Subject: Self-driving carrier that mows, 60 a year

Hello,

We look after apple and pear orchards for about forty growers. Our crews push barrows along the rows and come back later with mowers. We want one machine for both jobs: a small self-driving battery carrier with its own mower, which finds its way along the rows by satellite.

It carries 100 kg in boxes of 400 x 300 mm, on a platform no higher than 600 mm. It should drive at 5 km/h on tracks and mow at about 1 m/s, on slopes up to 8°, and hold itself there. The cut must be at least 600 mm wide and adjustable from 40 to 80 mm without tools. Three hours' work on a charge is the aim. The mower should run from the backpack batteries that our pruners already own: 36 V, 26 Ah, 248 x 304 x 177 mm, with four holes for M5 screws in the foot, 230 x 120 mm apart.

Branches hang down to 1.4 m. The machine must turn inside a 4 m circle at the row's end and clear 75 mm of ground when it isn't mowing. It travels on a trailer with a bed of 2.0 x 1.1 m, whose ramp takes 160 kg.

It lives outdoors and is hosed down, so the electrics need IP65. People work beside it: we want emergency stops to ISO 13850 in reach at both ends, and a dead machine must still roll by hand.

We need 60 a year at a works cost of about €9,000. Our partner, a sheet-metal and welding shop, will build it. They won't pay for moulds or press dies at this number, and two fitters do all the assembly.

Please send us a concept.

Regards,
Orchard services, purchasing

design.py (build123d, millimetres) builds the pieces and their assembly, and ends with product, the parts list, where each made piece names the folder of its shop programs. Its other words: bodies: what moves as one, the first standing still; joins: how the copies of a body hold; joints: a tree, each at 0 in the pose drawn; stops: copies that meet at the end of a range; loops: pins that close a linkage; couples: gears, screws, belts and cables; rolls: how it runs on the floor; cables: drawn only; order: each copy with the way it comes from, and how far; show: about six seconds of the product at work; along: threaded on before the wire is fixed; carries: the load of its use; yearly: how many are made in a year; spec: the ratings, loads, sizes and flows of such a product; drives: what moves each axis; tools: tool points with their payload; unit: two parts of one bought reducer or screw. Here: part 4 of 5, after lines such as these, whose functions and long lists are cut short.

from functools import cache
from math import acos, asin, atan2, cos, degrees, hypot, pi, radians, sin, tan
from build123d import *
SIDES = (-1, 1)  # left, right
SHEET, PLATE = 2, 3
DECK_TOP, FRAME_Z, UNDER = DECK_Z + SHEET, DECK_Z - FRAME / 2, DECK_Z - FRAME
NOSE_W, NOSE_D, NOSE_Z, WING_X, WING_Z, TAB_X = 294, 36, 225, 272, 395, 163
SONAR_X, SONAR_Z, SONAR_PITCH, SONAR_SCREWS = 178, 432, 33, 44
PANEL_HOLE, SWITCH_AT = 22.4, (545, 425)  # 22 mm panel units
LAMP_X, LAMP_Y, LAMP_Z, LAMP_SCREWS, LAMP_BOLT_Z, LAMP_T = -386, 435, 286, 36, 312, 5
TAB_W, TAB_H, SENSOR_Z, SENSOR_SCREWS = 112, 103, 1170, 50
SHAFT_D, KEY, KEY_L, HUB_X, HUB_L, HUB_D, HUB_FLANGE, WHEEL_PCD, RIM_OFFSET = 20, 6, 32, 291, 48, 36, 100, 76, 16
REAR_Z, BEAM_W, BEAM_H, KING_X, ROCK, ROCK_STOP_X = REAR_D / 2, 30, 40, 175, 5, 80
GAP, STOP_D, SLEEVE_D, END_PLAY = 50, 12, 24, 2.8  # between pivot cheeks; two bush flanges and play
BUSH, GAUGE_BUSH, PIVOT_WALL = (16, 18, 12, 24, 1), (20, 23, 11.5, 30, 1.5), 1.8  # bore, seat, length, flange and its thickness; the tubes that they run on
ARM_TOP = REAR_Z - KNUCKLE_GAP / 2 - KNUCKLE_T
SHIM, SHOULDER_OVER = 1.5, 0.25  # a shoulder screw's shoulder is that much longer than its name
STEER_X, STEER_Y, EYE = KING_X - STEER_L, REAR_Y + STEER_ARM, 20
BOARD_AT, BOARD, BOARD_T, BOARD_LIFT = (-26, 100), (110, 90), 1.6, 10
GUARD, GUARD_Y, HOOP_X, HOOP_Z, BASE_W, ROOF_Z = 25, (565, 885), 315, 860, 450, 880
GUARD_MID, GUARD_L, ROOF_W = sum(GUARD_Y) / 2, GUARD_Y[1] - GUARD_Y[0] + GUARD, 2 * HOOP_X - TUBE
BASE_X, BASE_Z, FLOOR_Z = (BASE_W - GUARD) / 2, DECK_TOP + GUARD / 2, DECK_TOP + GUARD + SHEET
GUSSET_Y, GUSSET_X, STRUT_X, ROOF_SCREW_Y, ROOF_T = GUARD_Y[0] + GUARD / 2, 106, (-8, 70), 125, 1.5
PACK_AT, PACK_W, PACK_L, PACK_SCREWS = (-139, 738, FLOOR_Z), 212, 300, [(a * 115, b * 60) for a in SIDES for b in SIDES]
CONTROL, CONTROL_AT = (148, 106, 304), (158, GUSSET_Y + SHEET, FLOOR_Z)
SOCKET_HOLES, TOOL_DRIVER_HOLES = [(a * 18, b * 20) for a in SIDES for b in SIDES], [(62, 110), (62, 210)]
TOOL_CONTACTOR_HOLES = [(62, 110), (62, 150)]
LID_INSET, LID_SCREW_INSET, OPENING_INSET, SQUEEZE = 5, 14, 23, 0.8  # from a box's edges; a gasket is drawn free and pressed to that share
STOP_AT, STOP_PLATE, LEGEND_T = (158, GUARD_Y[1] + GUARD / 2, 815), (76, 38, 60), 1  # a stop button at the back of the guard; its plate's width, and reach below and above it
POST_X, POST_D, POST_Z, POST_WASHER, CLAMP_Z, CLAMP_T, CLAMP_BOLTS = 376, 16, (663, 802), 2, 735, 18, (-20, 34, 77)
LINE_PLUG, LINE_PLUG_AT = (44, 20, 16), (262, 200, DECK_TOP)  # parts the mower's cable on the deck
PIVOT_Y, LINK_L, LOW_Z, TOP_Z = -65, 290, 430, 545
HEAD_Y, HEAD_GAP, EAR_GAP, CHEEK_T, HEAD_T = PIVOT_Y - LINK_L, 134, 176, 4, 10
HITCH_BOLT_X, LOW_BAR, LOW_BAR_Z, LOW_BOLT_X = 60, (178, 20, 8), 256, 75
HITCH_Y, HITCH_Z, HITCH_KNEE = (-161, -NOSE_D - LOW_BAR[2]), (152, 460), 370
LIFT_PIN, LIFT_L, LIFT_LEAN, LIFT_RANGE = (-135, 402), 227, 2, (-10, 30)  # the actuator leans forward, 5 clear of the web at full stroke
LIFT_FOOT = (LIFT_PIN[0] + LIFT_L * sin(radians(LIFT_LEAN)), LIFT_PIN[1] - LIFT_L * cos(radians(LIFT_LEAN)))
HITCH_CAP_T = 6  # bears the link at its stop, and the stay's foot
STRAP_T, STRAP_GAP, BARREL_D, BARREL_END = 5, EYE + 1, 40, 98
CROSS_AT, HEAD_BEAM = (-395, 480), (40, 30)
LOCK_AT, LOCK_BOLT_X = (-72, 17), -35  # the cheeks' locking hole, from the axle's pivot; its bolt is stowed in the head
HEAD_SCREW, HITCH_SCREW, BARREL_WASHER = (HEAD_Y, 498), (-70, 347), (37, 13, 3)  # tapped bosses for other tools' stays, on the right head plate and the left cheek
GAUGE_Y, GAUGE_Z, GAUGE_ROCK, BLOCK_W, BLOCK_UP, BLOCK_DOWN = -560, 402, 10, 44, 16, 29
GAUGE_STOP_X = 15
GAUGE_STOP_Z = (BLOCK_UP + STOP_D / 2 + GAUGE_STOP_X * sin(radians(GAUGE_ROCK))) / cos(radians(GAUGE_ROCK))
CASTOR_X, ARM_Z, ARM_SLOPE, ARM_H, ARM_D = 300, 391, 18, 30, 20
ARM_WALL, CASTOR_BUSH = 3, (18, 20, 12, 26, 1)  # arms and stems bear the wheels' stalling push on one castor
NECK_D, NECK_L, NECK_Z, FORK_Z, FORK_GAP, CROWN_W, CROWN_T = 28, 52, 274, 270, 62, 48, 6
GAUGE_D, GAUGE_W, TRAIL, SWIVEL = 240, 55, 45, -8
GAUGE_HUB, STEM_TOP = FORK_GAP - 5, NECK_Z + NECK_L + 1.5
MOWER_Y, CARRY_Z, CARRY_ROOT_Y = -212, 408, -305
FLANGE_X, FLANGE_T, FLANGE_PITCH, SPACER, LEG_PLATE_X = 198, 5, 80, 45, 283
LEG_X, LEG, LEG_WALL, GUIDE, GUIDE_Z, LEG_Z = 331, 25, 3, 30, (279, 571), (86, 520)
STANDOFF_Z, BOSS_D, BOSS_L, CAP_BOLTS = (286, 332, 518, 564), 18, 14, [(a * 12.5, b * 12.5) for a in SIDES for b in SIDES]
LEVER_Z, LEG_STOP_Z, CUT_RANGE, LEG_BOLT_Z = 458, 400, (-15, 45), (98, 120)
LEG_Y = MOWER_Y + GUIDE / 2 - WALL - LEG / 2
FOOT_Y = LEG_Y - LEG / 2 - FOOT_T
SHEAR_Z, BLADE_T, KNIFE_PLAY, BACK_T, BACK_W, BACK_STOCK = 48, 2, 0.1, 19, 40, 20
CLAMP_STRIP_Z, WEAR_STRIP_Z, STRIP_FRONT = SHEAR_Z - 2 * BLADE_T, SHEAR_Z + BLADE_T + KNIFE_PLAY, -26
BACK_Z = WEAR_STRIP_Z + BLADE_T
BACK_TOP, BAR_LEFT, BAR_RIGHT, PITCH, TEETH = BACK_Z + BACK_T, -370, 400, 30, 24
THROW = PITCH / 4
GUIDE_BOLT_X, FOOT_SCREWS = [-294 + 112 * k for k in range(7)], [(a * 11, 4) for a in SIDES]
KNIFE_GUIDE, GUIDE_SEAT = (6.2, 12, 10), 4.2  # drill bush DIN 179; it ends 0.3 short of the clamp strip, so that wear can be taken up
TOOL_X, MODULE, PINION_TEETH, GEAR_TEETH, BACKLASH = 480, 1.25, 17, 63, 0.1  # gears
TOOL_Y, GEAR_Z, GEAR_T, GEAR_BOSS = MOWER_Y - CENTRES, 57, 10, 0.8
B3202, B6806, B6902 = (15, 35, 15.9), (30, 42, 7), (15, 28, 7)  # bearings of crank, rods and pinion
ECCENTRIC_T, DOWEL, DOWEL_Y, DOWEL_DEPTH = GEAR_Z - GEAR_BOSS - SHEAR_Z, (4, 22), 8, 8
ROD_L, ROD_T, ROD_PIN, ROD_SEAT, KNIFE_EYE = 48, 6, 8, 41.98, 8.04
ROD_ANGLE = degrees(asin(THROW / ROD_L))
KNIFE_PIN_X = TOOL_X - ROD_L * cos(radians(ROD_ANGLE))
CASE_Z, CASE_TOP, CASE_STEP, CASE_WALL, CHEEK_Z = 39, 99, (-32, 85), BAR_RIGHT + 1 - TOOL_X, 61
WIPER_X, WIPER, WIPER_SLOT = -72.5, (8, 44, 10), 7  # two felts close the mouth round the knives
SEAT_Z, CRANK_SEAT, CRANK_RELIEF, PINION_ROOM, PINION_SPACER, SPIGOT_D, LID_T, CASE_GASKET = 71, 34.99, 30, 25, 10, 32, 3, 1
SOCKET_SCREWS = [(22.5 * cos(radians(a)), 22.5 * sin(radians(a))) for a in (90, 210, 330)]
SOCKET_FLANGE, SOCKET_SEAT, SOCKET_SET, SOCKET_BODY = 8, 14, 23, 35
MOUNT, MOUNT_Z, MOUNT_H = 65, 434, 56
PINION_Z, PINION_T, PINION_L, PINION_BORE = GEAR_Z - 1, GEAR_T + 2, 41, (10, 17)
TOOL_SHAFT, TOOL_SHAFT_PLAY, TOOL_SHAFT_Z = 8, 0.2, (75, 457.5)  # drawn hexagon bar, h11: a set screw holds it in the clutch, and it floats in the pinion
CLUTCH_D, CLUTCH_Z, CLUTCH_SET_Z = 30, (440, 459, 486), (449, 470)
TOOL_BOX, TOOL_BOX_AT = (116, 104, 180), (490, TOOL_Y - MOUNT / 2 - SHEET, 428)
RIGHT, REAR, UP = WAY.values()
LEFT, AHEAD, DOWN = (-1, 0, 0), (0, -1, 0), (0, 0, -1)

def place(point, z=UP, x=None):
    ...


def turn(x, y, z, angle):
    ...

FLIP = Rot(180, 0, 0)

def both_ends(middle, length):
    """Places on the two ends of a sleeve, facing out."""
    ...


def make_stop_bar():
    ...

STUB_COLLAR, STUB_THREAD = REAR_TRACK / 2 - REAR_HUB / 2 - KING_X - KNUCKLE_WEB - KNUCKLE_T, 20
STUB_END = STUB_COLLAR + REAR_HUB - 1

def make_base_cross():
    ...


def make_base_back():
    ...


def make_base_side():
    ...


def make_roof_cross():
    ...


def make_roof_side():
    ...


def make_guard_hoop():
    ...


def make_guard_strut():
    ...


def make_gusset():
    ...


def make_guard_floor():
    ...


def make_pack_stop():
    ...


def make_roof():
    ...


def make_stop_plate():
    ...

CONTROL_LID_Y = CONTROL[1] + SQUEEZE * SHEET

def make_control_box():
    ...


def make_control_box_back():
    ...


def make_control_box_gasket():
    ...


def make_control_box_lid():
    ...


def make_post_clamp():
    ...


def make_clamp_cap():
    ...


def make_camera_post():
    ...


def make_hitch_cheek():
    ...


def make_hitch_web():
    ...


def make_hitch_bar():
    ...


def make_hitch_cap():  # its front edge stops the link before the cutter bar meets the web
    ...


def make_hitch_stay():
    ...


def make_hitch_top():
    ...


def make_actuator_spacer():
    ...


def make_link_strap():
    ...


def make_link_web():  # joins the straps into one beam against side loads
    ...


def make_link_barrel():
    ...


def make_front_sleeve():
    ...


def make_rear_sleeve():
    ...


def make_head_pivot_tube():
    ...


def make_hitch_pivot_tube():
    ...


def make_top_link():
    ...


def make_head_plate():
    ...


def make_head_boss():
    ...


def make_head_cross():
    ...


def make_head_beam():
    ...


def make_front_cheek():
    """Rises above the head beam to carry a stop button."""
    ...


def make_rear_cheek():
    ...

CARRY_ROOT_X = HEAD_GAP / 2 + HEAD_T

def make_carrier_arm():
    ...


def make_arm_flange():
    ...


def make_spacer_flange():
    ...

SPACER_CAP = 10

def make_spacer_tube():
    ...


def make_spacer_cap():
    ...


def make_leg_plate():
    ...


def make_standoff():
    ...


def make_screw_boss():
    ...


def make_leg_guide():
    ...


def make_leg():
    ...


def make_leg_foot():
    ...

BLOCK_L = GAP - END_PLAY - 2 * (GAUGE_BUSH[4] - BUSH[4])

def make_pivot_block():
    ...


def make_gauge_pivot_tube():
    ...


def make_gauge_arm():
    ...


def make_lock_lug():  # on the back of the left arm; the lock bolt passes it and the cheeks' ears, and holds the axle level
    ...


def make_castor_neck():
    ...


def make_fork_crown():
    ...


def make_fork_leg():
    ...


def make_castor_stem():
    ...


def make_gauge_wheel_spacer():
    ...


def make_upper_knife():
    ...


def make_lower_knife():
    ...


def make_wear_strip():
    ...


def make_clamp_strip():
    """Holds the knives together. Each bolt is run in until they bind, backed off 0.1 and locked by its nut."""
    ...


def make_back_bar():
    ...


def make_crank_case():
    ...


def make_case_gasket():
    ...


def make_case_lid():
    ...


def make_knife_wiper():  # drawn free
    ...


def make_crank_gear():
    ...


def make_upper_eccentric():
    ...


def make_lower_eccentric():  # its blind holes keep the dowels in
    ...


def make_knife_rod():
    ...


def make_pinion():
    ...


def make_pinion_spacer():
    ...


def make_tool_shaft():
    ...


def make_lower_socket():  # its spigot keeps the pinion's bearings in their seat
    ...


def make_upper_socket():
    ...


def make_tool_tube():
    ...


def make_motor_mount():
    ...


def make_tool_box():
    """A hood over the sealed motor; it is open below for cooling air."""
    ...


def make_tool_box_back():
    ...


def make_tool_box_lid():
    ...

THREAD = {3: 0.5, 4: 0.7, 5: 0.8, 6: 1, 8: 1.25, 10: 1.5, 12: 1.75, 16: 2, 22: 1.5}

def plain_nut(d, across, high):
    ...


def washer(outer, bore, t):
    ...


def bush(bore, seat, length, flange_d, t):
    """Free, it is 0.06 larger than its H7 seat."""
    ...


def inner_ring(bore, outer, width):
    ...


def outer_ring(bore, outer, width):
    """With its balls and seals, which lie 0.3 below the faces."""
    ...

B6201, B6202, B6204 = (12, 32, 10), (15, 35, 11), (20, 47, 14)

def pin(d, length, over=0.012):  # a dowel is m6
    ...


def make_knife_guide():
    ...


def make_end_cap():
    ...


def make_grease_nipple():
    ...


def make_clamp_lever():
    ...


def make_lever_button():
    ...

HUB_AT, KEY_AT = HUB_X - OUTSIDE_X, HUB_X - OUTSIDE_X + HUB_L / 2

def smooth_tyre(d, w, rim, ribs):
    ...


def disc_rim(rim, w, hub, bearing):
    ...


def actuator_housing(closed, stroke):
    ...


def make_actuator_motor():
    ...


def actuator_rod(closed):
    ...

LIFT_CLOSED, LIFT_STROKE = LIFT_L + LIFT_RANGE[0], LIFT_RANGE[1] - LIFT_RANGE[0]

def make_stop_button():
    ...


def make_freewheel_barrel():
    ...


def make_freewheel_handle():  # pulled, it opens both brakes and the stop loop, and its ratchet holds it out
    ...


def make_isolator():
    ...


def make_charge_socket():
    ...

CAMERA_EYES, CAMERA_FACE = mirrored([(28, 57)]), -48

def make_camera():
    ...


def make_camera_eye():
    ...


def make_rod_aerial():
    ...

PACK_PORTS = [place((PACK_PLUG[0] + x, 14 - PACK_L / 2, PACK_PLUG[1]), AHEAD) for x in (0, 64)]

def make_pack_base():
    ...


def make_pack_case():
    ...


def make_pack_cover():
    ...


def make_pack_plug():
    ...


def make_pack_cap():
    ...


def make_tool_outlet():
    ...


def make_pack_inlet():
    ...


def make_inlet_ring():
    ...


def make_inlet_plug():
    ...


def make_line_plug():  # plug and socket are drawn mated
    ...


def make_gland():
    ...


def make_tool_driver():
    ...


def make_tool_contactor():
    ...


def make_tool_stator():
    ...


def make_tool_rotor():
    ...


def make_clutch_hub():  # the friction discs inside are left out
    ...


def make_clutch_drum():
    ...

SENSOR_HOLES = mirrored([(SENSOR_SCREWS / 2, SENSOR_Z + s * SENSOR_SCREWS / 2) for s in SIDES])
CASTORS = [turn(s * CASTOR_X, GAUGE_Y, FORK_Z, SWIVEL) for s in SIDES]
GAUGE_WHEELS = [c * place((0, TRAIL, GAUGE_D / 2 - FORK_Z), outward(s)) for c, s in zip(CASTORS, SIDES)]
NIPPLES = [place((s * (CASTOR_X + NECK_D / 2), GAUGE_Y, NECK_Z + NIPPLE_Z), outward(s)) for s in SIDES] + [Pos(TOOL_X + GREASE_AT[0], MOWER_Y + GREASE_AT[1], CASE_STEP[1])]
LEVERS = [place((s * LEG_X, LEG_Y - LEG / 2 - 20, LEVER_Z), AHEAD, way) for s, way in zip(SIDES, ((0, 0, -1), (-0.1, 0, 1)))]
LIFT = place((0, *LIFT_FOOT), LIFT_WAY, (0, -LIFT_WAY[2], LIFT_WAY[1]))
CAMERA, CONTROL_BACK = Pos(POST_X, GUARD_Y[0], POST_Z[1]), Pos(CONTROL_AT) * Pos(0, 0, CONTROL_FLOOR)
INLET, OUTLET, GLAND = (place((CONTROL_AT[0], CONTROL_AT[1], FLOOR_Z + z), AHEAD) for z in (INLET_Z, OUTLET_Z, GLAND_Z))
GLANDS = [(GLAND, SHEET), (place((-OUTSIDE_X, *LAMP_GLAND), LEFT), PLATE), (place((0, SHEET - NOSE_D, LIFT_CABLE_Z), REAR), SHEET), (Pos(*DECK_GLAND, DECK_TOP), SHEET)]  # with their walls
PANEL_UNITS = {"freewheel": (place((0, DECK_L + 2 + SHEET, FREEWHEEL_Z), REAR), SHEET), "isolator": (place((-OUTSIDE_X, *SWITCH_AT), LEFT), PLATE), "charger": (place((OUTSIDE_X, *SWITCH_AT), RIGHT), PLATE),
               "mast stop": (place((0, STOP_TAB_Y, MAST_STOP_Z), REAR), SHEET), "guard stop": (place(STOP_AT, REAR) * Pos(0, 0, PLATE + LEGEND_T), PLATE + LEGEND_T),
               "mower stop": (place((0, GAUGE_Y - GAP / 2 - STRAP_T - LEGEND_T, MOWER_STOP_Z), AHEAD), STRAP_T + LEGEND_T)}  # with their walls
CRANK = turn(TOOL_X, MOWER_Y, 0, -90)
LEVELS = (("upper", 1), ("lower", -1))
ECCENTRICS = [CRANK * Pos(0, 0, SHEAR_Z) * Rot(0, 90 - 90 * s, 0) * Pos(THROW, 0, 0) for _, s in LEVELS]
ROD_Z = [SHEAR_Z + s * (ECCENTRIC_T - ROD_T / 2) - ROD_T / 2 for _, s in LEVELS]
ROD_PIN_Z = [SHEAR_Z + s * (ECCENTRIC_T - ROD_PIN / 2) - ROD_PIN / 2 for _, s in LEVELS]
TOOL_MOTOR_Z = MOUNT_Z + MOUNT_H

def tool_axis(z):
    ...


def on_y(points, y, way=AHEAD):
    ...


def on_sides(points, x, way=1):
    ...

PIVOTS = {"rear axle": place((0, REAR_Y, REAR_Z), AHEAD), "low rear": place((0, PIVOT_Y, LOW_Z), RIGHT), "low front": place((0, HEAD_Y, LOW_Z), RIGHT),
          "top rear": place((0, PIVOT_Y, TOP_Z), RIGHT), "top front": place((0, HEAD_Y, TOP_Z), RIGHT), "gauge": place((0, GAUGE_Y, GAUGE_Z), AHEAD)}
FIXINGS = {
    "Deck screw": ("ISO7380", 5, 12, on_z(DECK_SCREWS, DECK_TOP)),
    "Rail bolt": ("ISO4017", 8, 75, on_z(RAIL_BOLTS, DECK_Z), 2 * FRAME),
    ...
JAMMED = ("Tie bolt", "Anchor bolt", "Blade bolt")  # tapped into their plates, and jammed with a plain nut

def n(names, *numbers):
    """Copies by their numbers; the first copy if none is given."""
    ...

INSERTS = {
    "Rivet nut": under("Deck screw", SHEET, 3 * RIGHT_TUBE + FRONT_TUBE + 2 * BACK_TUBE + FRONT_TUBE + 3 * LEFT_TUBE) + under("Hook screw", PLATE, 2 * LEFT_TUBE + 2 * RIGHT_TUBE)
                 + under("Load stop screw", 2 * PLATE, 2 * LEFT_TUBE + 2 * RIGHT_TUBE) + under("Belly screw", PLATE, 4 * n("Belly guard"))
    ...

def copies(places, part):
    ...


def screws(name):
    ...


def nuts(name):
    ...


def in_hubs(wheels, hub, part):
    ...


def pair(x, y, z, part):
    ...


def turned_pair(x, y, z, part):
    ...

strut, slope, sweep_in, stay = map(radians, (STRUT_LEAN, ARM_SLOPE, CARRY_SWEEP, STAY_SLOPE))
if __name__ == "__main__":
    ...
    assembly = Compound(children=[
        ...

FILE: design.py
        *copies([PANEL_UNITS[name][0] for name in ("mast stop", "guard stop", "mower stop")], make_stop_button()),  # Stop button
        *copies([PANEL_UNITS[name][0] * Pos(0, 0, -LEGEND_T) for name in ("guard stop", "mower stop")], washer(60, PANEL_HOLE, LEGEND_T)),  # Stop collar
        PANEL_UNITS["freewheel"][0] * make_freewheel_barrel(),  # Freewheel barrel-1
        PANEL_UNITS["freewheel"][0] * make_freewheel_handle(),  # Freewheel handle-1
        PANEL_UNITS["isolator"][0] * make_isolator(),  # Isolator-1
        PANEL_UNITS["charger"][0] * make_charge_socket(),  # Charge socket-1
        *copies([p * Pos(0, 0, -t) * FLIP for p, t in PANEL_UNITS.values()], plain_nut(22, 27, 5)),  # Panel nut
        # Guard
        Pos(0, GUARD_Y[0], BASE_Z) * make_base_cross(),  # Base cross-1
        turn(0, GUARD_Y[1], BASE_Z, 180) * make_base_back(),  # Base back-1
        *copies([turn(s * BASE_X, GUARD_MID, BASE_Z, 90 * s) for s in SIDES], make_base_side()),  # Base side
        *copies([turn(0, y, ROOF_Z - GUARD / 2, a) for y, a in zip(GUARD_Y, (0, 180))], make_roof_cross()),  # Roof cross
        *copies([turn(s * (ROOF_W - GUARD) / 2, GUARD_MID, ROOF_Z - GUARD / 2, 90 * s) for s in SIDES], make_roof_side()),  # Roof side
        *turned_pair(BASE_W / 2, GUARD_MID, BASE_Z, make_guard_hoop()),  # Guard hoop
        place((STRUT_X[0], GUARD_Y[0], DECK_TOP + GUARD), REAR, (sin(strut), 0, cos(strut))) * make_guard_strut(),  # Guard strut-1
        Pos(0, GUSSET_Y, 0) * make_gusset(),  # Gusset-1
        Pos(STOP_AT) * make_stop_plate(),  # Stop plate-1
        Pos(0, 0, FLOOR_Z) * make_guard_floor(),  # Guard floor-1
        Pos(0, GUSSET_Y, BASE_Z) * make_pack_stop(),  # Pack stop-1
        Pos(0, GUARD_MID, ROOF_Z) * make_roof(),  # Roof-1
        Pos(PACK_AT) * make_pack_base(),  # Pack base-1
        Pos(PACK_AT) * make_pack_case(),  # Pack case-1
        Pos(PACK_AT) * make_pack_cover(),  # Pack cover-1
        Pos(PACK_AT) * PACK_PORTS[0] * make_pack_plug(),  # Pack plug-1
        Pos(PACK_AT) * PACK_PORTS[1] * make_pack_cap(),  # Pack cap-1
        Pos(CONTROL_AT) * make_control_box(),  # Control box-1
        CONTROL_BACK * make_control_box_back(),  # Control box back-1
        CONTROL_BACK * Pos(0, CONTROL[1], 0) * make_control_box_gasket(),  # Control box gasket-1
        CONTROL_BACK * Pos(0, CONTROL_LID_Y, 0) * make_control_box_lid(),  # Control box lid-1
        Pos(CONTROL_AT) * Pos(SHEET - CONTROL[0] / 2, 0, 0) * make_tool_contactor(),  # Tool contactor-1
        Pos(CONTROL_AT) * Pos(CONTROL[0] / 2 - SHEET, 0, 0) * make_tool_driver(),  # Tool driver-1
        INLET * make_pack_inlet(),  # Pack inlet-1
        INLET * make_inlet_ring(),  # Inlet ring-1
        INLET * make_inlet_plug(),  # Inlet plug-1
        OUTLET * make_tool_outlet(),  # Tool outlet-1
        Pos(LINE_PLUG_AT) * make_line_plug(),  # Line plug-1
        *copies([p for p, _ in GLANDS], make_gland()),  # Gland
        Pos(HOOP_X, GUARD_Y[0], CLAMP_Z) * make_post_clamp(),  # Post clamp-1
        Pos(HOOP_X, GUARD_Y[0], CLAMP_Z) * FLIP * make_clamp_cap(),  # Clamp cap-1
        CAMERA * Pos(0, 0, -POST_WASHER) * make_camera_post(),  # Camera post-1
        CAMERA * Pos(0, 0, -POST_WASHER) * washer(20, 10.5, POST_WASHER),  # Post washer-1
        CAMERA * make_camera(),  # Camera-1
        *copies([CAMERA * p for p in on_y(CAMERA_EYES, CAMERA_FACE + 2)], make_camera_eye()),  # Camera eye
        CAMERA * Pos(-10, 6, 84) * make_rod_aerial(),  # Rod aerial-1
        # Hitch and lift
        *pair((GAP + PLATE) / 2, 0, 0, make_hitch_cheek()),  # Hitch cheek
        Pos(0, HITCH_Y[0], 0) * make_hitch_web(),  # Hitch web-1
        Pos(0, -NOSE_D, LOW_BAR_Z) * make_hitch_bar(),  # Hitch bar-1
        Pos(0, HITCH_Y[1] - 20, HITCH_Z[1]) * make_hitch_cap(),  # Hitch cap-1
        Pos(0, HITCH_Y[1] - 20, HITCH_Z[1] + HITCH_CAP_T) * make_hitch_stay(),  # Hitch stay-1
        Pos(0, 0, DECK_TOP) * make_hitch_top(),  # Hitch top-1
        LIFT * actuator_housing(LIFT_CLOSED, LIFT_STROKE),  # Lift actuator-1
        LIFT * make_actuator_motor(),  # Lift motor-1
        LIFT * Pos(0, 0, LIFT_L) * actuator_rod(LIFT_CLOSED),  # Lift rod-1
        *copies(on_sides([LIFT_FOOT], GAP / 2, -1), make_actuator_spacer()),  # Actuator spacer
        *pair((STRAP_GAP + STRAP_T) / 2, PIVOT_Y, LOW_Z, make_link_strap()),  # Link strap
        Pos(0, PIVOT_Y, LOW_Z) * make_link_web(),  # Link web-1
        PIVOTS["low front"] * make_link_barrel(),  # Link barrel-1
        Pos(0, PIVOT_Y, TOP_Z) * make_top_link(),  # Top link-1
        PIVOTS["top rear"] * make_rear_sleeve(),  # Rear sleeve-1
        PIVOTS["top front"] * make_front_sleeve(),  # Front sleeve-1
        PIVOTS["top rear"] * make_hitch_pivot_tube(),  # Hitch pivot tube-1
        *copies([PIVOTS["low front"], PIVOTS["top front"]], make_head_pivot_tube()),  # Head pivot tube
        # Head and mower carrier
        *pair((HEAD_GAP + HEAD_T) / 2, HEAD_Y, LOW_Z, make_head_plate()),  # Head plate
        *copies(on_sides([(HEAD_Y, LOW_Z)], CARRY_ROOT_X), make_head_boss()),  # Head boss
        *copies(both_ends(PIVOTS["low front"], 2 * BARREL_END), washer(*BARREL_WASHER)),  # Barrel washer
        Pos(0, *CROSS_AT) * make_head_cross(),  # Head cross-1
        Pos(0, *CROSS_AT) * make_head_beam(),  # Head beam-1
        Pos(0, GAUGE_Y - (GAP + STRAP_T) / 2, GAUGE_Z) * make_front_cheek(),  # Front cheek-1
        Pos(0, GAUGE_Y + (GAP + STRAP_T) / 2, GAUGE_Z) * make_rear_cheek(),  # Rear cheek-1
        *pair(GAUGE_STOP_X, GAUGE_Y, GAUGE_Z + GAUGE_STOP_Z, make_stop_bar()),  # Stop bar
        *copies([place((s * CARRY_ROOT_X, CARRY_ROOT_Y, CARRY_Z), (0, 0, s), (s * cos(sweep_in), sin(sweep_in), 0)) for s in SIDES], make_carrier_arm()),  # Carrier arm
        *pair(FLANGE_X - FLANGE_T / 2, MOWER_Y, CARRY_Z, make_arm_flange()),  # Arm flange
        *pair(FLANGE_X + FLANGE_T / 2, MOWER_Y, CARRY_Z, make_spacer_flange()),  # Spacer flange
        *turned_pair(FLANGE_X + FLANGE_T, MOWER_Y, CARRY_Z, make_spacer_tube()),  # Spacer tube
        *pair(LEG_PLATE_X - SPACER_CAP / 2, MOWER_Y, CARRY_Z, make_spacer_cap()),  # Spacer cap
        *pair(LEG_PLATE_X + FLANGE_T / 2, MOWER_Y, CARRY_Z, make_leg_plate()),  # Leg plate
        *copies(on_sides([(MOWER_Y, z) for z in STANDOFF_Z], LEG_PLATE_X + FLANGE_T), make_standoff()),  # Standoff
        *pair(LEG_X, MOWER_Y, CARRY_Z, make_leg_guide()),  # Leg guide
        *copies([place((s * LEG_X, MOWER_Y + k * GUIDE / 2, z), (0, k, 0)) for s in SIDES for k, z in zip(SIDES, (LEVER_Z, LEG_STOP_Z))]
                + [Pos(KING_X, STEER_Y, ARM_TOP), place((HEAD_GAP / 2, *HEAD_SCREW), LEFT), place((-GAP / 2 - PLATE, *HITCH_SCREW), LEFT)], make_screw_boss()),  # Screw boss
        *copies(LEVERS, make_clamp_lever()),  # Clamp lever
        *copies(LEVERS, make_lever_button()),  # Lever button
        # Gauge axle
        Pos(0, GAUGE_Y, GAUGE_Z) * make_pivot_block(),  # Pivot block-1
        *copies([place((s * BLOCK_W / 2, GAUGE_Y, ARM_Z), (0, s, 0), (s * cos(slope), 0, -sin(slope))) for s in SIDES], make_gauge_arm()),  # Gauge arm
        Pos(LOCK_AT[0], GAUGE_Y + ARM_D / 2, GAUGE_Z + LOCK_AT[1]) * make_lock_lug(),  # Lock lug-1
        *turned_pair(CASTOR_X, GAUGE_Y, NECK_Z, make_castor_neck()),  # Castor neck
        *copies(NIPPLES, make_grease_nipple()),  # Grease nipple
        *copies(both_ends(PIVOTS["gauge"], BLOCK_L), bush(*GAUGE_BUSH)),  # Large bush
        PIVOTS["gauge"] * make_gauge_pivot_tube(),  # Gauge pivot tube-1
        *copies([p for s in SIDES for p in both_ends(Pos(s * CASTOR_X, GAUGE_Y, NECK_Z + NECK_L / 2), NECK_L)], bush(*CASTOR_BUSH)),  # Castor bush
        *copies(CASTORS, make_fork_crown()),  # Fork crown
        *copies([c * Pos(s * (FORK_GAP + CHEEK_T) / 2, 0, 0) for c in CASTORS for s in SIDES], make_fork_leg()),  # Fork leg
        *copies(CASTORS, make_castor_stem()),  # Castor stem
        *copies([c * Pos(0, 0, STEM_TOP - FORK_Z) for c in CASTORS], washer(24, 8.4, 2)),  # Stem washer
        *copies(GAUGE_WHEELS, disc_rim(150, GAUGE_W, GAUGE_HUB, B6201)),  # Gauge rim
        *copies(GAUGE_WHEELS, smooth_tyre(GAUGE_D, GAUGE_W, 150, ())),  # Gauge tyre
        *in_hubs(GAUGE_WHEELS, GAUGE_HUB, inner_ring(*B6201)),  # Gauge bearing inner
        *in_hubs(GAUGE_WHEELS, GAUGE_HUB, outer_ring(*B6201)),  # Gauge bearing outer
        *copies([w * Pos(0, 0, 10 - GAUGE_HUB / 2) for w in GAUGE_WHEELS], make_gauge_wheel_spacer()),  # Gauge wheel spacer
        # Cutter
        *pair(LEG_X, LEG_Y, LEG_Z[0], make_leg()),  # Leg
        *pair(LEG_X, FOOT_Y, BACK_TOP, make_leg_foot()),  # Leg foot
        Pos(0, MOWER_Y, BACK_Z) * make_back_bar(),  # Back bar-1
        Pos(0, MOWER_Y, WEAR_STRIP_Z) * make_wear_strip(),  # Wear strip-1
        Pos(0, MOWER_Y, SHEAR_Z) * make_upper_knife(),  # Upper knife-1
        Pos(0, MOWER_Y, SHEAR_Z - BLADE_T) * make_lower_knife(),  # Lower knife-1
        Pos(0, MOWER_Y, CLAMP_STRIP_Z) * make_clamp_strip(),  # Clamp strip-1
        *copies([Pos(x, MOWER_Y, BACK_Z + GUIDE_SEAT - KNIFE_GUIDE[2]) for x in GUIDE_BOLT_X], make_knife_guide()),  # Knife guide
        Pos(TOOL_X, MOWER_Y, CASE_Z) * make_crank_case(),  # Crank case-1
        *copies([place((TOOL_X + WIPER_X, MOWER_Y, SHEAR_Z), (0, 0, s)) for _, s in LEVELS], make_knife_wiper()),  # Knife wiper
        Pos(TOOL_X, MOWER_Y, CASE_Z) * make_case_gasket(),  # Case gasket-1
        Pos(TOOL_X, MOWER_Y, CASE_Z - SQUEEZE * CASE_GASKET) * make_case_lid(),  # Case lid-1
        CRANK * Pos(0, 0, GEAR_Z) * make_crank_gear(),  # Crank gear-1
        CRANK * Pos(0, 0, SEAT_Z) * inner_ring(*B3202),  # Crank bearing inner-1
        CRANK * Pos(0, 0, SEAT_Z) * outer_ring(*B3202),  # Crank bearing outer-1
        CRANK * Pos(0, 0, SEAT_Z + B3202[2]) * washer(20, 6.4, 3),  # Crank washer-1
        CRANK * Pos(0, 0, CASE_TOP) * make_end_cap(),  # End cap-1
        *copies([CRANK * Pos(0, s * DOWEL_Y, GEAR_Z + DOWEL_DEPTH - DOWEL[1]) for s in SIDES], pin(*DOWEL)),  # Crank dowel
        ECCENTRICS[0] * make_upper_eccentric(),  # Upper eccentric-1
        ECCENTRICS[1] * make_lower_eccentric(),  # Lower eccentric-1
        *copies([e * Pos(0, 0, ECCENTRIC_T - B6806[2]) for e in ECCENTRICS], inner_ring(*B6806)),  # Rod bearing inner
        *copies([e * Pos(0, 0, ECCENTRIC_T - B6806[2]) for e in ECCENTRICS], outer_ring(*B6806)),  # Rod bearing outer
        *copies([turn(TOOL_X, MOWER_Y - s * THROW, z, -s * ROD_ANGLE) for (_, s), z in zip(LEVELS, ROD_Z)], make_knife_rod()),  # Knife rod
        *copies([Pos(KNIFE_PIN_X, MOWER_Y, z) for z in ROD_PIN_Z], pin(ROD_PIN, ROD_PIN, over=0)),  # Rod pin
        tool_axis(PINION_Z) * make_pinion(),  # Pinion-1
        *copies([tool_axis(SEAT_Z + k * (B6902[2] + PINION_SPACER)) for k in (0, 1)], inner_ring(*B6902)),  # Pinion bearing inner
        *copies([tool_axis(SEAT_Z + k * (B6902[2] + PINION_SPACER)) for k in (0, 1)], outer_ring(*B6902)),  # Pinion bearing outer
        tool_axis(SEAT_Z + B6902[2]) * make_pinion_spacer(),  # Pinion spacer-1
        Pos(TOOL_X, TOOL_Y, CASE_TOP) * make_lower_socket(),  # Lower socket-1
        place((TOOL_X, TOOL_Y, MOUNT_Z), DOWN, LEFT) * make_upper_socket(),  # Upper socket-1
        Pos(TOOL_X, TOOL_Y, CASE_TOP + SOCKET_SEAT) * make_tool_tube(),  # Tool tube-1
        tool_axis(sum(TOOL_SHAFT_Z) / 2) * make_tool_shaft(),  # Tool shaft-1
        tool_axis(CLUTCH_Z[0]) * make_clutch_drum(),  # Clutch drum-1
        tool_axis(CLUTCH_Z[1]) * make_clutch_hub(),  # Clutch hub-1
        Pos(TOOL_X, TOOL_Y, MOUNT_Z) * make_motor_mount(),  # Motor mount-1
        Pos(TOOL_X, TOOL_Y, TOOL_MOTOR_Z) * make_tool_stator(),  # Tool stator-1
        tool_axis(TOOL_MOTOR_Z) * make_tool_rotor(),  # Tool rotor-1
        Pos(TOOL_BOX_AT) * make_tool_box(),  # Tool box-1
        Pos(TOOL_BOX_AT) * make_tool_box_back(),  # Tool box back-1
        Pos(TOOL_BOX_AT) * Pos(0, 0, TOOL_BOX[2]) * make_tool_box_lid(),  # Tool box lid-1
        # Screws, bolts and lock nuts
        *screws("Deck screw"),  # Deck screw
        *screws("Rail bolt"),  # Rail bolt
        *nuts("Rail bolt"),  # Rail nut
        *screws("Hook screw"),  # Hook screw
        *screws("Load stop screw"),  # Load stop screw
        *screws("Belly screw"),  # Belly screw
        *screws("Tail screw"),  # Tail screw
        *screws("Lamp bracket bolt"),  # Lamp bracket bolt
        *nuts("Lamp bracket bolt"),  # Lamp bracket nut
        *screws("Lamp screw"),  # Lamp screw
        *screws("Motor bolt"),  # Motor bolt
        *screws("Wheel screw"),  # Wheel screw
        *screws("Strap bolt"),  # Strap bolt
        *nuts("Strap bolt"),  # Strap nut
        *screws("Unit screw"),  # Unit screw
        *screws("Board screw"),  # Board screw
        *screws("Mast bolt"),  # Mast bolt
        *nuts("Mast bolt"),  # Mast nut
        *screws("Mast foot bolt"),  # Mast foot bolt
        *nuts("Mast foot bolt"),  # Mast foot nut
        *screws("Nose bolt"),  # Nose bolt
        *nuts("Nose bolt"),  # Nose nut
        *screws("Crossbar screw"),  # Crossbar screw
        *screws("Sensor screw"),  # Sensor screw
        *screws("Sonar screw"),  # Sonar screw
        *screws("Guard bolt"),  # Guard bolt
        *nuts("Guard bolt"),  # Guard nut
        *screws("Base bolt"),  # Base bolt
        *nuts("Base bolt"),  # Base nut
        *screws("Pack screw"),  # Pack screw
        *screws("Roof screw"),  # Roof screw
        *screws("Gusset screw"),  # Gusset screw
        *screws("Outlet screw"),  # Outlet screw
        *screws("Tool driver screw"),  # Tool driver screw
        *screws("Tool contactor screw"),  # Tool contactor screw
        *screws("Control lid screw"),  # Control lid screw
        *screws("Clamp screw"),  # Clamp screw
        *screws("Hitch top screw"),  # Hitch top screw
        *screws("Hitch screw"),  # Hitch screw
        *screws("Axle pivot bolt"),  # Axle pivot bolt
        *nuts("Axle pivot bolt"),  # Axle pivot nut
        *screws("King bolt"),  # King bolt
        *nuts("King bolt"),  # King nut
        *screws("Tie bolt"),  # Tie bolt
        *nuts("Tie bolt"),  # Tie nut
        *screws("Anchor bolt"),  # Anchor bolt
        *nuts("Anchor bolt"),  # Anchor nut
        *screws("Steering screw"),  # Steering screw
        *screws("Low link bolt"),  # Low link bolt
        *nuts("Low link bolt"),  # Low link nut
        *screws("Barrel bolt"),  # Barrel bolt
        *nuts("Barrel bolt"),  # Barrel nut
        *screws("Top link bolt"),  # Top link bolt
        *nuts("Top link bolt"),  # Top link nut
        *screws("Head bolt"),  # Head bolt
        *nuts("Head bolt"),  # Head nut
        *screws("Lift foot bolt"),  # Lift foot bolt
        *nuts("Lift foot bolt"),  # Lift foot nut
        *screws("Lift rod bolt"),  # Lift rod bolt
        *nuts("Lift rod bolt"),  # Lift rod nut
        *screws("Lock bolt"),  # Lock bolt
        *nuts("Lock bolt"),  # Lock nut
        *screws("Head boss screw"),  # Head boss screw
        *screws("Cheek boss screw"),  # Cheek boss screw
        *screws("Gauge pivot bolt"),  # Gauge pivot bolt
        *nuts("Gauge pivot bolt"),  # Gauge pivot nut
        *screws("Gauge wheel bolt"),  # Gauge wheel bolt
        *nuts("Gauge wheel bolt"),  # Gauge wheel nut
        *screws("Stem screw"),  # Stem screw
        *screws("Flange bolt"),  # Flange bolt
        *nuts("Flange bolt"),  # Flange nut
        *screws("Spacer screw"),  # Spacer screw
        *screws("Standoff screw"),  # Standoff screw
        *screws("Leg stop screw"),  # Leg stop screw
        *screws("Leg bolt"),  # Leg bolt
        *nuts("Leg bolt"),  # Leg nut
        *screws("Foot screw"),  # Foot screw
        *screws("Blade bolt"),  # Blade bolt
        *nuts("Blade bolt"),  # Blade nut
        *screws("Crank screw"),  # Crank screw
        *screws("Case screw"),  # Case screw
        *screws("Case lid screw"),  # Case lid screw
        *screws("Socket screw"),  # Socket screw
        *screws("Tool motor screw"),  # Tool motor screw
        *screws("Tube set screw"),  # Tube set screw
        *screws("Clutch set screw"),  # Clutch set screw
        *screws("Tool box screw"),  # Tool box screw
        *screws("Tool lid screw"),  # Tool lid screw
    ])


# ---------------------------------------------------------------- the product

STEEL, SHEET_STEEL, ALU_SHEET, ALU = "mild steel S235", "steel DC01", "aluminium 5052-H32", "aluminium 6061-T6"
BLACK, RED, YELLOW, ZINC = "#1b1b1d paint", "#d9201f paint", "#e4dc12 paint", "zinc steel"
# Crush tubes, short sleeves, stop bars and screw bosses are coated with the frame that they are welded into; each is listed in one colour
MADE = [
    (STEEL, BLACK, "Frame left, Frame right, Frame front, Frame back, Frame cross, Long crush tube, Frame boss, Side plate, Motor tie, Bulkhead, Hitch boss, Axle hanger, Axle stay, Lashing hook, Lamp bracket, Mast upright, Mast cap, Mast clip, "
                   "Rear beam, Kingpin block, Steering anchor, Knuckle"),
    ("structural steel S355", BLACK, "Stub axle, Steering arm"),
    ("structural steel S355", RED, "Hitch bar, Head plate, Head cross, Head beam, Carrier arm, Gauge arm, Castor stem"),
    (SHEET_STEEL, BLACK, "Battery tray, Battery strap, Shelf, Pack stop"),
    (ALU_SHEET, BLACK, "Deck, Rear deck, Hitch pad, Belly guard"),
    (STEEL, YELLOW, "Side rail, Rear rail, Rail foot, Load stop"),
    (SHEET_STEEL, YELLOW, "Nose"),
    (ALU_SHEET, YELLOW, "Tail cover, Crossbar"),
    (STEEL, RED, "Base cross, Base back, Base side, Short crush tube, Thick crush tube, Roof cross, Roof side, Guard hoop, Guard strut, Stop plate, Hitch cheek, Hitch web, Hitch cap, Hitch stay, Hitch top, Short sleeve, Link strap, Link web, Link barrel, Top link, "
                 "Rear sleeve, Front sleeve, Head boss, Front cheek, Rear cheek, Stop bar, Arm flange, Standoff, Leg guide, Screw boss, "
                 "Pivot block, Lock lug, Castor neck, Fork crown, Fork leg, Leg"),
    (ALU, RED, "Leg foot"),
    (SHEET_STEEL, RED, "Gusset, Guard floor"),
    (ALU_SHEET, RED, "Roof, Tool box, Tool box back, Tool box lid"),
    (STEEL, ZINC, "Tie rod, Rear wheel spacer, Gauge wheel spacer, Actuator spacer, Spacer flange, Spacer tube, Spacer cap, Leg plate"),
    ("steel C45", ZINC, "Wheel hub"),
    ("steel C45", "blackened steel", "Crank gear, Upper eccentric, Lower eccentric, Pinion, Pinion spacer, Tool shaft"),
    ("structural steel S355", "blackened steel", "Knife rod"),
    ("spring steel", "blackened steel", "Upper knife, Lower knife, Wear strip, Clamp strip"),
    (ALU_SHEET, "aluminium", "Control box, Control box back, Control box lid"),
    (ALU, "aluminium", "Camera post, Back bar, Crank case, Lower socket, Upper socket, Motor mount"),
    ("stainless steel 304", "stainless steel", "Tool tube, Case lid, Short pivot tube, Kingpin tube, Head pivot tube, Hitch pivot tube, Gauge pivot tube"),
    ("rubber", "black rubber", "Control box gasket, Case gasket"),  # nitrile sheet
    ("felt", "grey felt", "Knife wiper"),
    (ALU, BLACK, "Post clamp, Clamp cap"),
    ("FR4", "green plastic", "Control board"),
]


def thread(male, d, start, end, pitch=None):
    return {"male": male, "d": d, "pitch": pitch or THREAD[d], "from": list(start), "to": list(end)}


def stud(d, z0, z1, pitch=None):
    return [thread(True, d, (0, 0, z0), (0, 0, z1), pitch)]


def tapped(d, points, z0, z1, pitch=None):
    return [thread(False, d, (x, y, z0), (x, y, z1), pitch) for x, y in points]


def unit(name, parts):
    """The pieces of one bought unit: material, finish, grams and threads of each."""
    return {piece: {"bought": name, "material": p[0], "finish": p[1], "grams": p[2], **({"threads": p[3]} if len(p) > 3 else {})} for piece, p in parts.items()}


def fixing(kind, d, length, *_):
    if kind == "ISO4014":
        threaded = 2 * d + (6 if length <= 125 else 12 if length <= 200 else 25)
        return {"bought": f"hexagon bolt with shank ISO 4014 M{d} x {length}, 8.8", "material": "steel", "finish": ZINC, "threads": stud(d, threaded - length, -length)}
    if kind == "ISO7379":
        return {"bought": f"shoulder screw ISO 7379 10 x {length}, M{d}", "material": "steel", "finish": "blackened steel", "threads": stud(d, -length - SHOULDER_OVER, -length - SHOULDER_OVER - 13)}
    return {"bought": f"{kind} M{d}x{length}"}


def nut_of(name):
    return name.replace("bolt", "nut")

PLASTIC, DARK, CHROME = "black plastic", "#3c3d40 plastic", "chrome"
PIECES = {name: {"folder": name.lower().replace(" ", "_"), "material": material, "finish": finish} for material, finish, names in MADE for name in names.split(", ")}
PIECES["Stub axle"]["threads"] = stud(12, STUB_END, STUB_END + STUB_THREAD)
PIECES["Camera post"]["threads"] = stud(10, 0, 14)
PIECES |= {name: fixing(*f) for name, f in FIXINGS.items()}
PIECES |= {nut_of(name): {"bought": f"ISO{4032 if name in JAMMED else 10511} M{f[1]}"} for name, f in FIXINGS.items() if len(f) > 4}
PIECES |= {name: {"bought": size} for name, size in {
    "Hub nut": "ISO7040 M12", "Stub nut": "ISO7040 M12", "Thin nut": "ISO4035 M12x1.5", "Wheel washer": "ISO7089 M12", "Post washer": "ISO7089 M10",
    "Clinch nut": "CLINCH M4", "Small clinch nut": "CLINCH M3"}.items()}
# Both rings of the rods' bearings are tight, so they take clearance C3.
for name, kind, size, grams in (("Rear", "ball", 6202, 45), ("Gauge", "ball", 6201, 36), ("Crank", "double-row ball", 3202, 66), ("Rod", "ball", 6806, 24), ("Pinion", "ball", 6902, 18)):
    PIECES |= unit(f"sealed {kind} bearing {size}-2RS" + " C3" * (name == "Rod"), {f"{name} bearing inner": ("steel", "steel", grams / 3), f"{name} bearing outer": ("steel", "steel", 2 * grams / 3)})
GEARMOTOR = {
    "Gear case": ("aluminium", "aluminium", 1270), "Output shaft": ("steel", "steel", 1340, stud(12, HUB_AT + HUB_L - 1, HUB_AT + HUB_L + 20)),
    "Output bearing inner": ("steel", "steel", 35), "Output bearing outer": ("steel", "steel", 70), "Output seal": ("rubber NBR", "black rubber", 8),
    "Armature": ("steel and copper", "copper", 2100), "Armature bearing inner": ("steel", "steel", 12), "Armature bearing outer": ("steel", "steel", 25),
    "Magnet tube": ("steel and ferrite", "black paint", 1630), "End bell": ("aluminium", "aluminium", 420), "Brake": ("steel", ZINC, 600),
    "Brake cover": ("aluminium", "dark grey paint", 90), "Lever boot": ("rubber EPDM", "black rubber", 2), "Encoder": ("FR4", "green plastic", 8)}
for name, parts in {
    "wheelchair gearmotor 24 V 600 W 2800 rpm, planetary gearbox 32:1, spring brake 1.5 N m with cable release, magnetic encoder, IP65": GEARMOTOR,
    "lugged pneumatic wheel 350 x 90, steel disc rim, 4 holes on 76": {"Drive rim": ("steel", "#e6e0c8 paint", 1250), "Drive tyre": ("rubber", "black rubber", 1900)},
    "ribbed foam-filled wheel 300 x 75 for 6202 bearings": {"Rear rim": ("PA6-GF30", "grey plastic", 500), "Rear tyre": ("rubber", "black rubber", 1400)},
    "gauge wheel 240 x 55 for 6201 bearings": {"Gauge rim": ("PP", DARK, 280), "Gauge tyre": ("rubber", "black rubber", 750)},
    "electric linear actuator 24 V, 500 N, 40 mm/s, stroke 100, self-locking, with potentiometer": {
        "Steering actuator": ("aluminium", "aluminium", 450), "Steering motor": ("steel", "black paint", 280), "Steering rod": ("stainless steel", CHROME, 270)},
    "electric linear actuator 24 V, 1500 N, 5 mm/s, stroke 40, self-locking, with end switches": {
        "Lift actuator": ("aluminium", "black paint", 450), "Lift motor": ("steel", "black paint", 280), "Lift rod": ("stainless steel", CHROME, 270)},
    "brushless motor 36 V 400 W 4000 rpm, 63 x 90, Hall sensors, IP65": {"Tool stator": ("steel and copper", "black paint", 900, tapped(5, SOCKET_SCREWS, 0, 10)), "Tool rotor": ("steel", "steel", 380)},
    "friction slip coupling 30 x 46, set to 2.8 N m, bores 10 and hexagon 8": {
        "Clutch hub": ("steel", "blackened steel", 120, [thread(False, 5, (CLUTCH_D / 2, 0, CLUTCH_SET_Z[1] - CLUTCH_Z[1]), (5, 0, CLUTCH_SET_Z[1] - CLUTCH_Z[1]))]),
        "Clutch drum": ("steel", "blackened steel", 90, [thread(False, 5, (0, CLUTCH_D / 2, CLUTCH_SET_Z[0] - CLUTCH_Z[0]), (0, (TOOL_SHAFT + TOOL_SHAFT_PLAY) / 2, CLUTCH_SET_Z[0] - CLUTCH_Z[0]))])},
    "ratchet T-handle, travel 20, with two Bowden cables and a sealed NC contact 24 V 5 A, 22 mm": {
        "Freewheel barrel": ("zinc", ZINC, 90, stud(22, 0, -14)), "Freewheel handle": ("PA6 and steel", "yellow plastic", 45)},
    "backpack battery, lithium-ion 36 V 26 Ah, with protection circuit, thermistor and plug": {
        "Pack base": ("PA6", DARK, 500), "Pack case": ("PA6 and cells", "#f4581c plastic", 5600), "Pack cover": ("PA6", "#55565a plastic", 500), "Pack plug": ("TPE", PLASTIC, 40), "Pack cap": ("TPE", DARK, 8)},
    "stereo camera and radio unit 24 V 4 W, IP65": {
        "Camera": ("aluminium", "#4a4b4d paint", 480, tapped(10, [(0, 0)], 0, 17)), "Camera eye": ("glass", CHROME, 5), "Rod aerial": ("stainless steel", CHROME, 40)},
    "ultrasonic sensor pair 5 V, IP67": {"Sonar": ("ABS", PLASTIC, 20, tapped(3, [(0, s * SONAR_SCREWS / 2) for s in SIDES], 0, 7)), "Sonar eye": ("aluminium", "aluminium", 1)},
    "flanged battery inlet 36 V 30 A, IP67, with gasket, locking ring and angled plug": {"Pack inlet": ("aluminium", "aluminium", 45), "Inlet ring": ("PA6", "#b02a45 plastic", 6), "Inlet plug": ("TPE", DARK, 30)},
    "adjustable clamping lever M8 x 20, lever 98 mm": {"Clamp lever": ("zinc and steel", DARK, 120, stud(8, 0, -20)), "Lever button": ("PA6", "#f4581c plastic", 1)},
    "flanged motor socket 36 V 30 A, 3 + 5 poles, IP67, with gasket and plug": {"Tool outlet": ("PA6", PLASTIC, 90)},
    "keyed in-line plug and socket 36 V 30 A, 3 + 5 poles, IP67": {"Line plug": ("PA6", "white plastic", 18)},
    "potted brushless motor driver 36 V 30 A, IP67, with enable input and fuse": {"Tool driver": ("aluminium", "black paint", 320, [thread(False, 4, (0, y, z), (-8, y, z)) for y, z in TOOL_DRIVER_HOLES])},
    "sealed DC contactor 48 V 50 A, coil 24 V 4 W": {"Tool contactor": ("PBT and copper", PLASTIC, 190, [thread(False, 4, (0, y, z), (8, y, z)) for y, z in TOOL_CONTACTOR_HOLES])},
    "sealed lithium iron phosphate battery 12.8 V 50 Ah, size U1, 100 A peak, with protection circuit, thermistor": {"Battery": ("ABS and cells", DARK, 5600)},
    "rubber terminal cover, post 16, cable 7": {"Pole cover": ("rubber", "black rubber", 3)},
    "self-adhesive foam pad 120 x 30 x 10, EPDM": {"Battery pad": ("foam", "black rubber", 5)},
    "two-channel DC motor driver 24 V, 2 x 60 A peak": {"Motor driver": ("aluminium", "black paint", 650)},
    "DC contactor 100 A, coil 24 V 8 W": {"Contactor": ("PBT and copper", PLASTIC, 300)},
    "bolt-down fuse 80 A in holder": {"Main fuse": ("PBT and copper", PLASTIC, 90)},
    "blade fuse box, three feeds and minus bar, with fuses 5, 5, 10 and 10 A": {"Fuse box": ("PBT and copper", PLASTIC, 110)},
    "sealed computer 24 V 25 W with two satellite receivers and inertial sensor": {"Computer": ("aluminium", "aluminium", 650)},
    "two-channel actuator driver 24 V, 2 x 5 A": {"Actuator driver": ("ABS", PLASTIC, 90)},
    "latching mushroom stop switch, sealed slim body M22, 2 NC, 24 V 5 A": {"Stop button": ("PA6", "red plastic", 60, stud(22, 0, -14))},
    "yellow collar for a stop switch, 60 x 22": {"Stop collar": ("PVC", "yellow plastic", 3)},
    "battery isolator switch 100 A, 22 mm": {"Isolator": ("PA6 and copper", "red plastic", 110, stud(22, 0, -14))},
    "charging socket 24 V 8 A with cap and NC inhibit contact, 22 mm": {"Charge socket": ("zinc", PLASTIC, 40, stud(22, 0, -14))},
    "panel nut M22 x 1.5": {"Panel nut": ("brass", "nickel", 8, tapped(22, [(0, 0)], 0, 5))},
    "radar sensor 24 V 3 W, IP67": {"Front sensor": ("PBT", "#262628 plastic", 160, tapped(4, [(x, z - SENSOR_Z) for x, z in SENSOR_HOLES], 0, 10))},
    "active satellite antenna, stud M12 x 1.5, IP67": {"Antenna": ("ASA", DARK, 70, stud(12, 0, -12, 1.5))},
    "amber side lamp, LED 24 V 3 W, IP67": {"Side lamp": ("PC", "#f59a16 plastic", 140, tapped(5, [(0, s * LAMP_SCREWS / 2) for s in SIDES], 0, -13))},
    "cable gland M12 x 1.5": {"Gland": ("brass", "nickel", 12, stud(12, 0, -9, 1.5))},
    "rubber grommet for two cables, hole 22, wall 2": {"Grommet": ("rubber", "black rubber", 3)},
    "open rubber grommet, hole 14, bore 11, wall 2": {"Mast grommet": ("rubber EPDM", "black rubber", 0.5)},
    "split rubber grommet strip for thirteen cables, wall 2": {"Rear grommet": ("rubber EPDM", "black rubber", 36)},
    "split rubber grommet strip for eight cables, wall 2": {"Floor grommet": ("rubber EPDM", "black rubber", 23)},
    "self-adhesive foam seal strip 10 x 6, EPDM": {"Bay seal": ("foam", "black rubber", 12)},
    "knurled blind rivet nut M5, sunk head, sheet 0.5-3": {"Rivet nut": ("steel", ZINC, 1.6, tapped(5, [(0, 0)], -4.3, -9.8))},
    "self-adhesive rubber patch 26 x 72 x 3, pierced for a cable": {"Sonar patch": ("rubber EPDM", "black rubber", 6)},
    "flanged plain bush 16 x 18 x 12, flange 24, plastic": {"Small bush": ("filled PA6", DARK, 1.3)},
    "flanged composite bush 20 x 23 x 11.5, flange 30": {"Large bush": ("steel, bronze and PTFE", "bronze", 12)},
    "flanged wrapped bronze bush 18 x 20 x 12, flange 26": {"Castor bush": ("bronze", "bronze", 8)},
    "bonded seal M8, 8.7 x 14 x 1, nitrile": {"Sealing washer": ("steel", ZINC, 0.6)},  # ring and rubber lip drawn as one
    "shim ring 10 x 16 x 1.5, steel, DIN 988": {"Shim": ("steel", "steel", 1.4)},
    "hardened bearing roller DIN 5402 8 x 8": {"Rod pin": ("bearing steel 100Cr6", "steel", 3.1)},
    "hardened dowel pin ISO 8734 4 m6 x 22": {"Crank dowel": ("steel", "steel", 2.2)},
    "hardened drill bush DIN 179 A 6.2 x 12 x 10": {"Knife guide": ("hardened steel", "steel", 6.5)},
    "heavy washer 6.4 x 20 x 3": {"Crank washer": ("steel", ZINC, 6.6)},
    "end cap seal 35 x 8, nitrile": {"End cap": ("rubber NBR", "black rubber", 6)},
    "parallel key DIN 6885 A 6 x 6 x 32": {"Hub key": ("steel", "steel", 9)},
    "heavy washer 13 x 34 x 3": {"Hub washer": ("steel", ZINC, 18)},
    "large washer ISO 7093 M8": {"Stem washer": ("steel", ZINC, 6)},
    "large washer ISO 7093 M12": {"Barrel washer": ("steel", ZINC, 22)},
    "grease nipple DIN 71412 A M6": {"Grease nipple": ("steel", ZINC, 3, stud(6, 0, -4))},
    "knurled thumb screw M6 x 12": {"Thumb screw": ("steel", ZINC, 24, stud(6, 0, -12))},
    "hexagon standoff M3 x 10, male and female": {"Board post": ("brass", "nickel", 2, stud(3, 0, -6) + tapped(3, [(0, 0)], BOARD_LIFT, 3))},
}.items():
    PIECES |= unit(name, parts)


def span(first, last):
    return range(first, last + 1)


def fixed(names, *numbers):
    """The screws of those sets, with their nuts."""
    return [c for name in names.split(", ") for piece in {name: 0, nut_of(name): 0} for c in n(piece, *(numbers or span(1, len(FIXINGS[name][3]))))]


def held_in(*holders):
    """The rivet nuts, clinch nuts and crush tubes of those copies, with their places and holders."""
    return [(f"{name}-{k}", p, holder) for name, places in INSERTS.items() for k, (p, holder) in enumerate(places, 1) if holder in holders or not holders]


def half(k, count):
    """The numbers of the left (k = 1) or right (k = 2) copies, where each side has that many."""
    return span(count * (k - 1) + 1, count * k)


HANDS = ((1, "left", -1), (2, "right", 1))
KNIFE_GUIDES = n("Knife guide", *span(1, len(GUIDE_BOLT_X)))
BODIES = {"frame": n("Frame front")}
for k, hand, s in HANDS:
    BODIES |= {
        f"{hand} wheel": n("Output shaft, Hub key, Wheel hub, Hub washer, Hub nut, Drive rim, Drive tyre", k) + n("Output bearing inner", *half(k, 2)) + n("Wheel screw", *half(k, 4)),
        f"{hand} armature": n("Armature", k) + n("Armature bearing inner", *half(k, 2)),
        f"{hand} knuckle": n("Knuckle, Kingpin tube, Stub axle, Steering arm, Shim, Rear wheel spacer, Wheel washer, Stub nut", k) + n("Rear bearing inner", *half(k, 2)) + fixed("King bolt, Tie bolt", k),
        f"{hand} rear wheel": n("Rear rim, Rear tyre", k) + n("Rear bearing outer", *half(k, 2)),
        f"{hand} castor": n("Fork crown, Castor stem, Stem washer, Gauge wheel spacer", k) + n("Fork leg, Gauge bearing inner", *half(k, 2)) + n("Wheel washer", *half(k + 1, 2)) + fixed("Stem screw, Gauge wheel bolt", k),
        f"{hand} gauge wheel": n("Gauge rim, Gauge tyre", k) + n("Gauge bearing outer", *half(k, 2))}
BODIES["right knuckle"] += ["Screw boss-5", "Steering screw-1"]
BODIES |= {
    "rear axle": n("Rear beam, Short sleeve, Steering anchor") + n("Kingpin block", 1, 2) + n("Small bush", *span(1, 6)) + fixed("Anchor bolt"),
    "tie rod": n("Tie rod"), "steering barrel": n("Steering actuator, Steering motor"), "steering rod": n("Steering rod"),
    "lift barrel": n("Lift actuator, Lift motor"), "lift rod": n("Lift rod"),
    "lower link": n("Link strap", 1, 2) + ["Link web-1", "Link barrel-1", "Short sleeve-2"] + n("Small bush", *span(7, 10)) + n("Shim", 5, 6) + fixed("Lift rod bolt"),
    "upper link": n("Top link, Rear sleeve, Front sleeve") + n("Small bush", *span(11, 14)),
    "head": n("Head cross, Head beam, Front cheek, Rear cheek, Gauge pivot tube") + n("Stop bar", 3, 4) + n("Standoff", *span(1, 8)) + n("Screw boss", *span(1, 4), 6)
            + n("Head plate, Head boss, Barrel washer, Head pivot tube, Carrier arm, Arm flange, Spacer flange, Spacer tube, Spacer cap, Leg plate, Leg guide, Clamp lever, Lever button", 1, 2)
            + ["Stop collar-2", "Stop button-3", "Panel nut-6"] + [c for c, _, _ in held_in("Head cross-1")] + fixed("Barrel bolt, Head bolt, Lock bolt, Head boss screw, Gauge pivot bolt, Flange bolt, Spacer screw, Standoff screw, Leg stop screw"),
    "gauge axle": n("Pivot block, Lock lug") + n("Gauge arm, Castor neck, Grease nipple, Large bush", 1, 2) + n("Castor bush", *span(1, 4)),
    "cutter": n("Back bar, Wear strip, Clamp strip, Crank case, Case gasket, Case lid, End cap, Crank bearing outer, Lower socket, Upper socket, Tool tube, Motor mount, Tool stator, Tool box, Tool box back, Tool box lid")
              + ["Grease nipple-3"] + n("Leg, Leg foot, Knife wiper, Pinion bearing outer", 1, 2) + KNIFE_GUIDES + [c for c, _, _ in held_in("Leg-1", "Leg-2", "Tool box back-1")]
              + fixed("Leg bolt, Foot screw, Blade bolt, Case screw, Case lid screw, Socket screw, Tool motor screw, Tube set screw, Tool box screw, Tool lid screw"),
    "tool shaft": n("Tool shaft, Pinion, Pinion spacer, Clutch hub, Clutch drum, Tool rotor") + n("Pinion bearing inner, Clutch set screw", 1, 2),
    "crank": n("Crank gear, Upper eccentric, Lower eccentric, Crank bearing inner, Crank washer, Crank screw") + n("Crank dowel, Rod bearing inner", 1, 2),
    "freewheel handle": n("Freewheel handle"),
}
for k, (level, _) in enumerate(LEVELS, 1):
    BODIES |= {f"{level} rod": n("Knife rod, Rod bearing outer, Rod pin", k), f"{level} knife": n(f"{level.title()} knife")}


def join(kind, firsts, seconds):
    return [[a, b, kind] for a in firsts for b in seconds]


def weld(firsts, seconds):  # MAG fillet and butt welds
    return join("weld", firsts, seconds)


# The bearings of crank and rods are pressed in and on with retaining compound, which holds them when the case is warm; only the press is listed
JOINS = (weld(n("Frame left, Frame right"), n("Frame front, Frame back") + n("Frame cross", 1, 2, 3))
         + weld(n("Side plate", 1, 2), n("Frame front, Frame back, Bulkhead, Battery tray, Shelf") + n("Frame cross", 1, 2, 3) + n("Axle hanger", 1, 2) + n("Motor tie", *span(1, 4)))
         + [[holder, c, "crimp" if "Rivet" in c else "press" if "nut" in c else "weld"] for c, _, holder in held_in()] + weld(n("Frame front"), n("Bulkhead") + n("Frame boss", 1, 2))
         + weld(n("Axle stay", 1, 2), ["Axle hanger-1", "Frame cross-2"]) + join("glue", n("Bulkhead"), n("Sonar patch", 1, 2))
         + weld(n("Shelf"), n("Bulkhead, Frame cross")) + join("snap", n("Shelf"), n("Rear grommet, Floor grommet"))
         + weld(n("Bulkhead"), n("Hitch boss", 1, 2)) + weld(n("Axle hanger", 1, 2), n("Stop bar", 1, 2)) + weld(n("Rear rail"), n("Rail foot", 5, 6))
         + weld(n("Rear beam"), n("Short sleeve, Steering anchor") + n("Kingpin block", 1, 2)) + weld(["Steering arm-2"], ["Screw boss-5"])
         + weld(["Head plate-2"], ["Screw boss-6"]) + weld(["Hitch cheek-1"], ["Screw boss-7"])
         + weld(n("Base cross, Base back"), n("Base side", 1, 2)) + weld(n("Roof cross", 1, 2), n("Roof side", 1, 2)) + weld(n("Guard strut"), n("Base cross, Roof cross, Gusset"))
         + weld(n("Guard floor"), n("Base side", 1, 2)) + weld(n("Stop plate"), n("Roof cross", 2)) + weld(n("Control box"), n("Control box back")) + weld(n("Tool box"), n("Tool box back"))
         + join("glue", n("Battery tray"), n("Battery pad", *span(1, 4))) + join("glue", n("Battery strap"), n("Battery pad", *span(5, 8)))
         + weld(n("Hitch cheek", 1, 2), n("Hitch web, Hitch bar, Hitch cap")) + weld(n("Hitch stay"), n("Hitch cap, Hitch top"))
         + weld(n("Link strap", 1, 2), ["Short sleeve-2", "Link web-1", "Link barrel-1"]) + weld(n("Top link"), n("Rear sleeve, Front sleeve"))
         + weld(n("Head cross"), n("Head plate", 1, 2) + n("Head beam")) + weld(n("Front cheek, Rear cheek"), n("Head beam") + n("Stop bar", 3, 4)) + weld(n("Gauge arm"), n("Lock lug"))
         + join("snap", n("Rear deck"), n("Grommet")) + join("glue", n("Deck"), n("Bay seal")) + join("rests", n("Line plug"), n("Deck")) + join("press", n("Pivot block"), n("Large bush", 1, 2))
         + [[holder, f"Small bush-{2 * k + j}", "press"] for k, holder in enumerate(
             ("Short sleeve-1", "Kingpin block-1", "Kingpin block-2", "Short sleeve-2", "Link barrel-1", "Rear sleeve-1", "Front sleeve-1")) for j in (1, 2)]
         + join("press", n("Crank gear"), n("Crank dowel", 1, 2)) + join("press", n("Crank case"), n("Crank bearing outer, End cap")) + join("press", n("Pinion"), n("Pinion bearing inner", 1, 2))
         + [[f"{level.title()} eccentric-1", f"Rod bearing inner-{k}", "press"] for k, (level, _) in enumerate(LEVELS, 1)]
         + [[f"Knife rod-{k}", c, "press"] for k in (1, 2) for c in n("Rod bearing outer, Rod pin", k)]
         + join("press", n("Back bar"), KNIFE_GUIDES) + join("glue", n("Back bar"), n("Wear strip")) + join("glue", n("Tool tube"), n("Lower socket, Upper socket"))
         + join("clamp", n("Post clamp, Clamp cap"), ["Guard hoop-2", "Camera post-1"]))
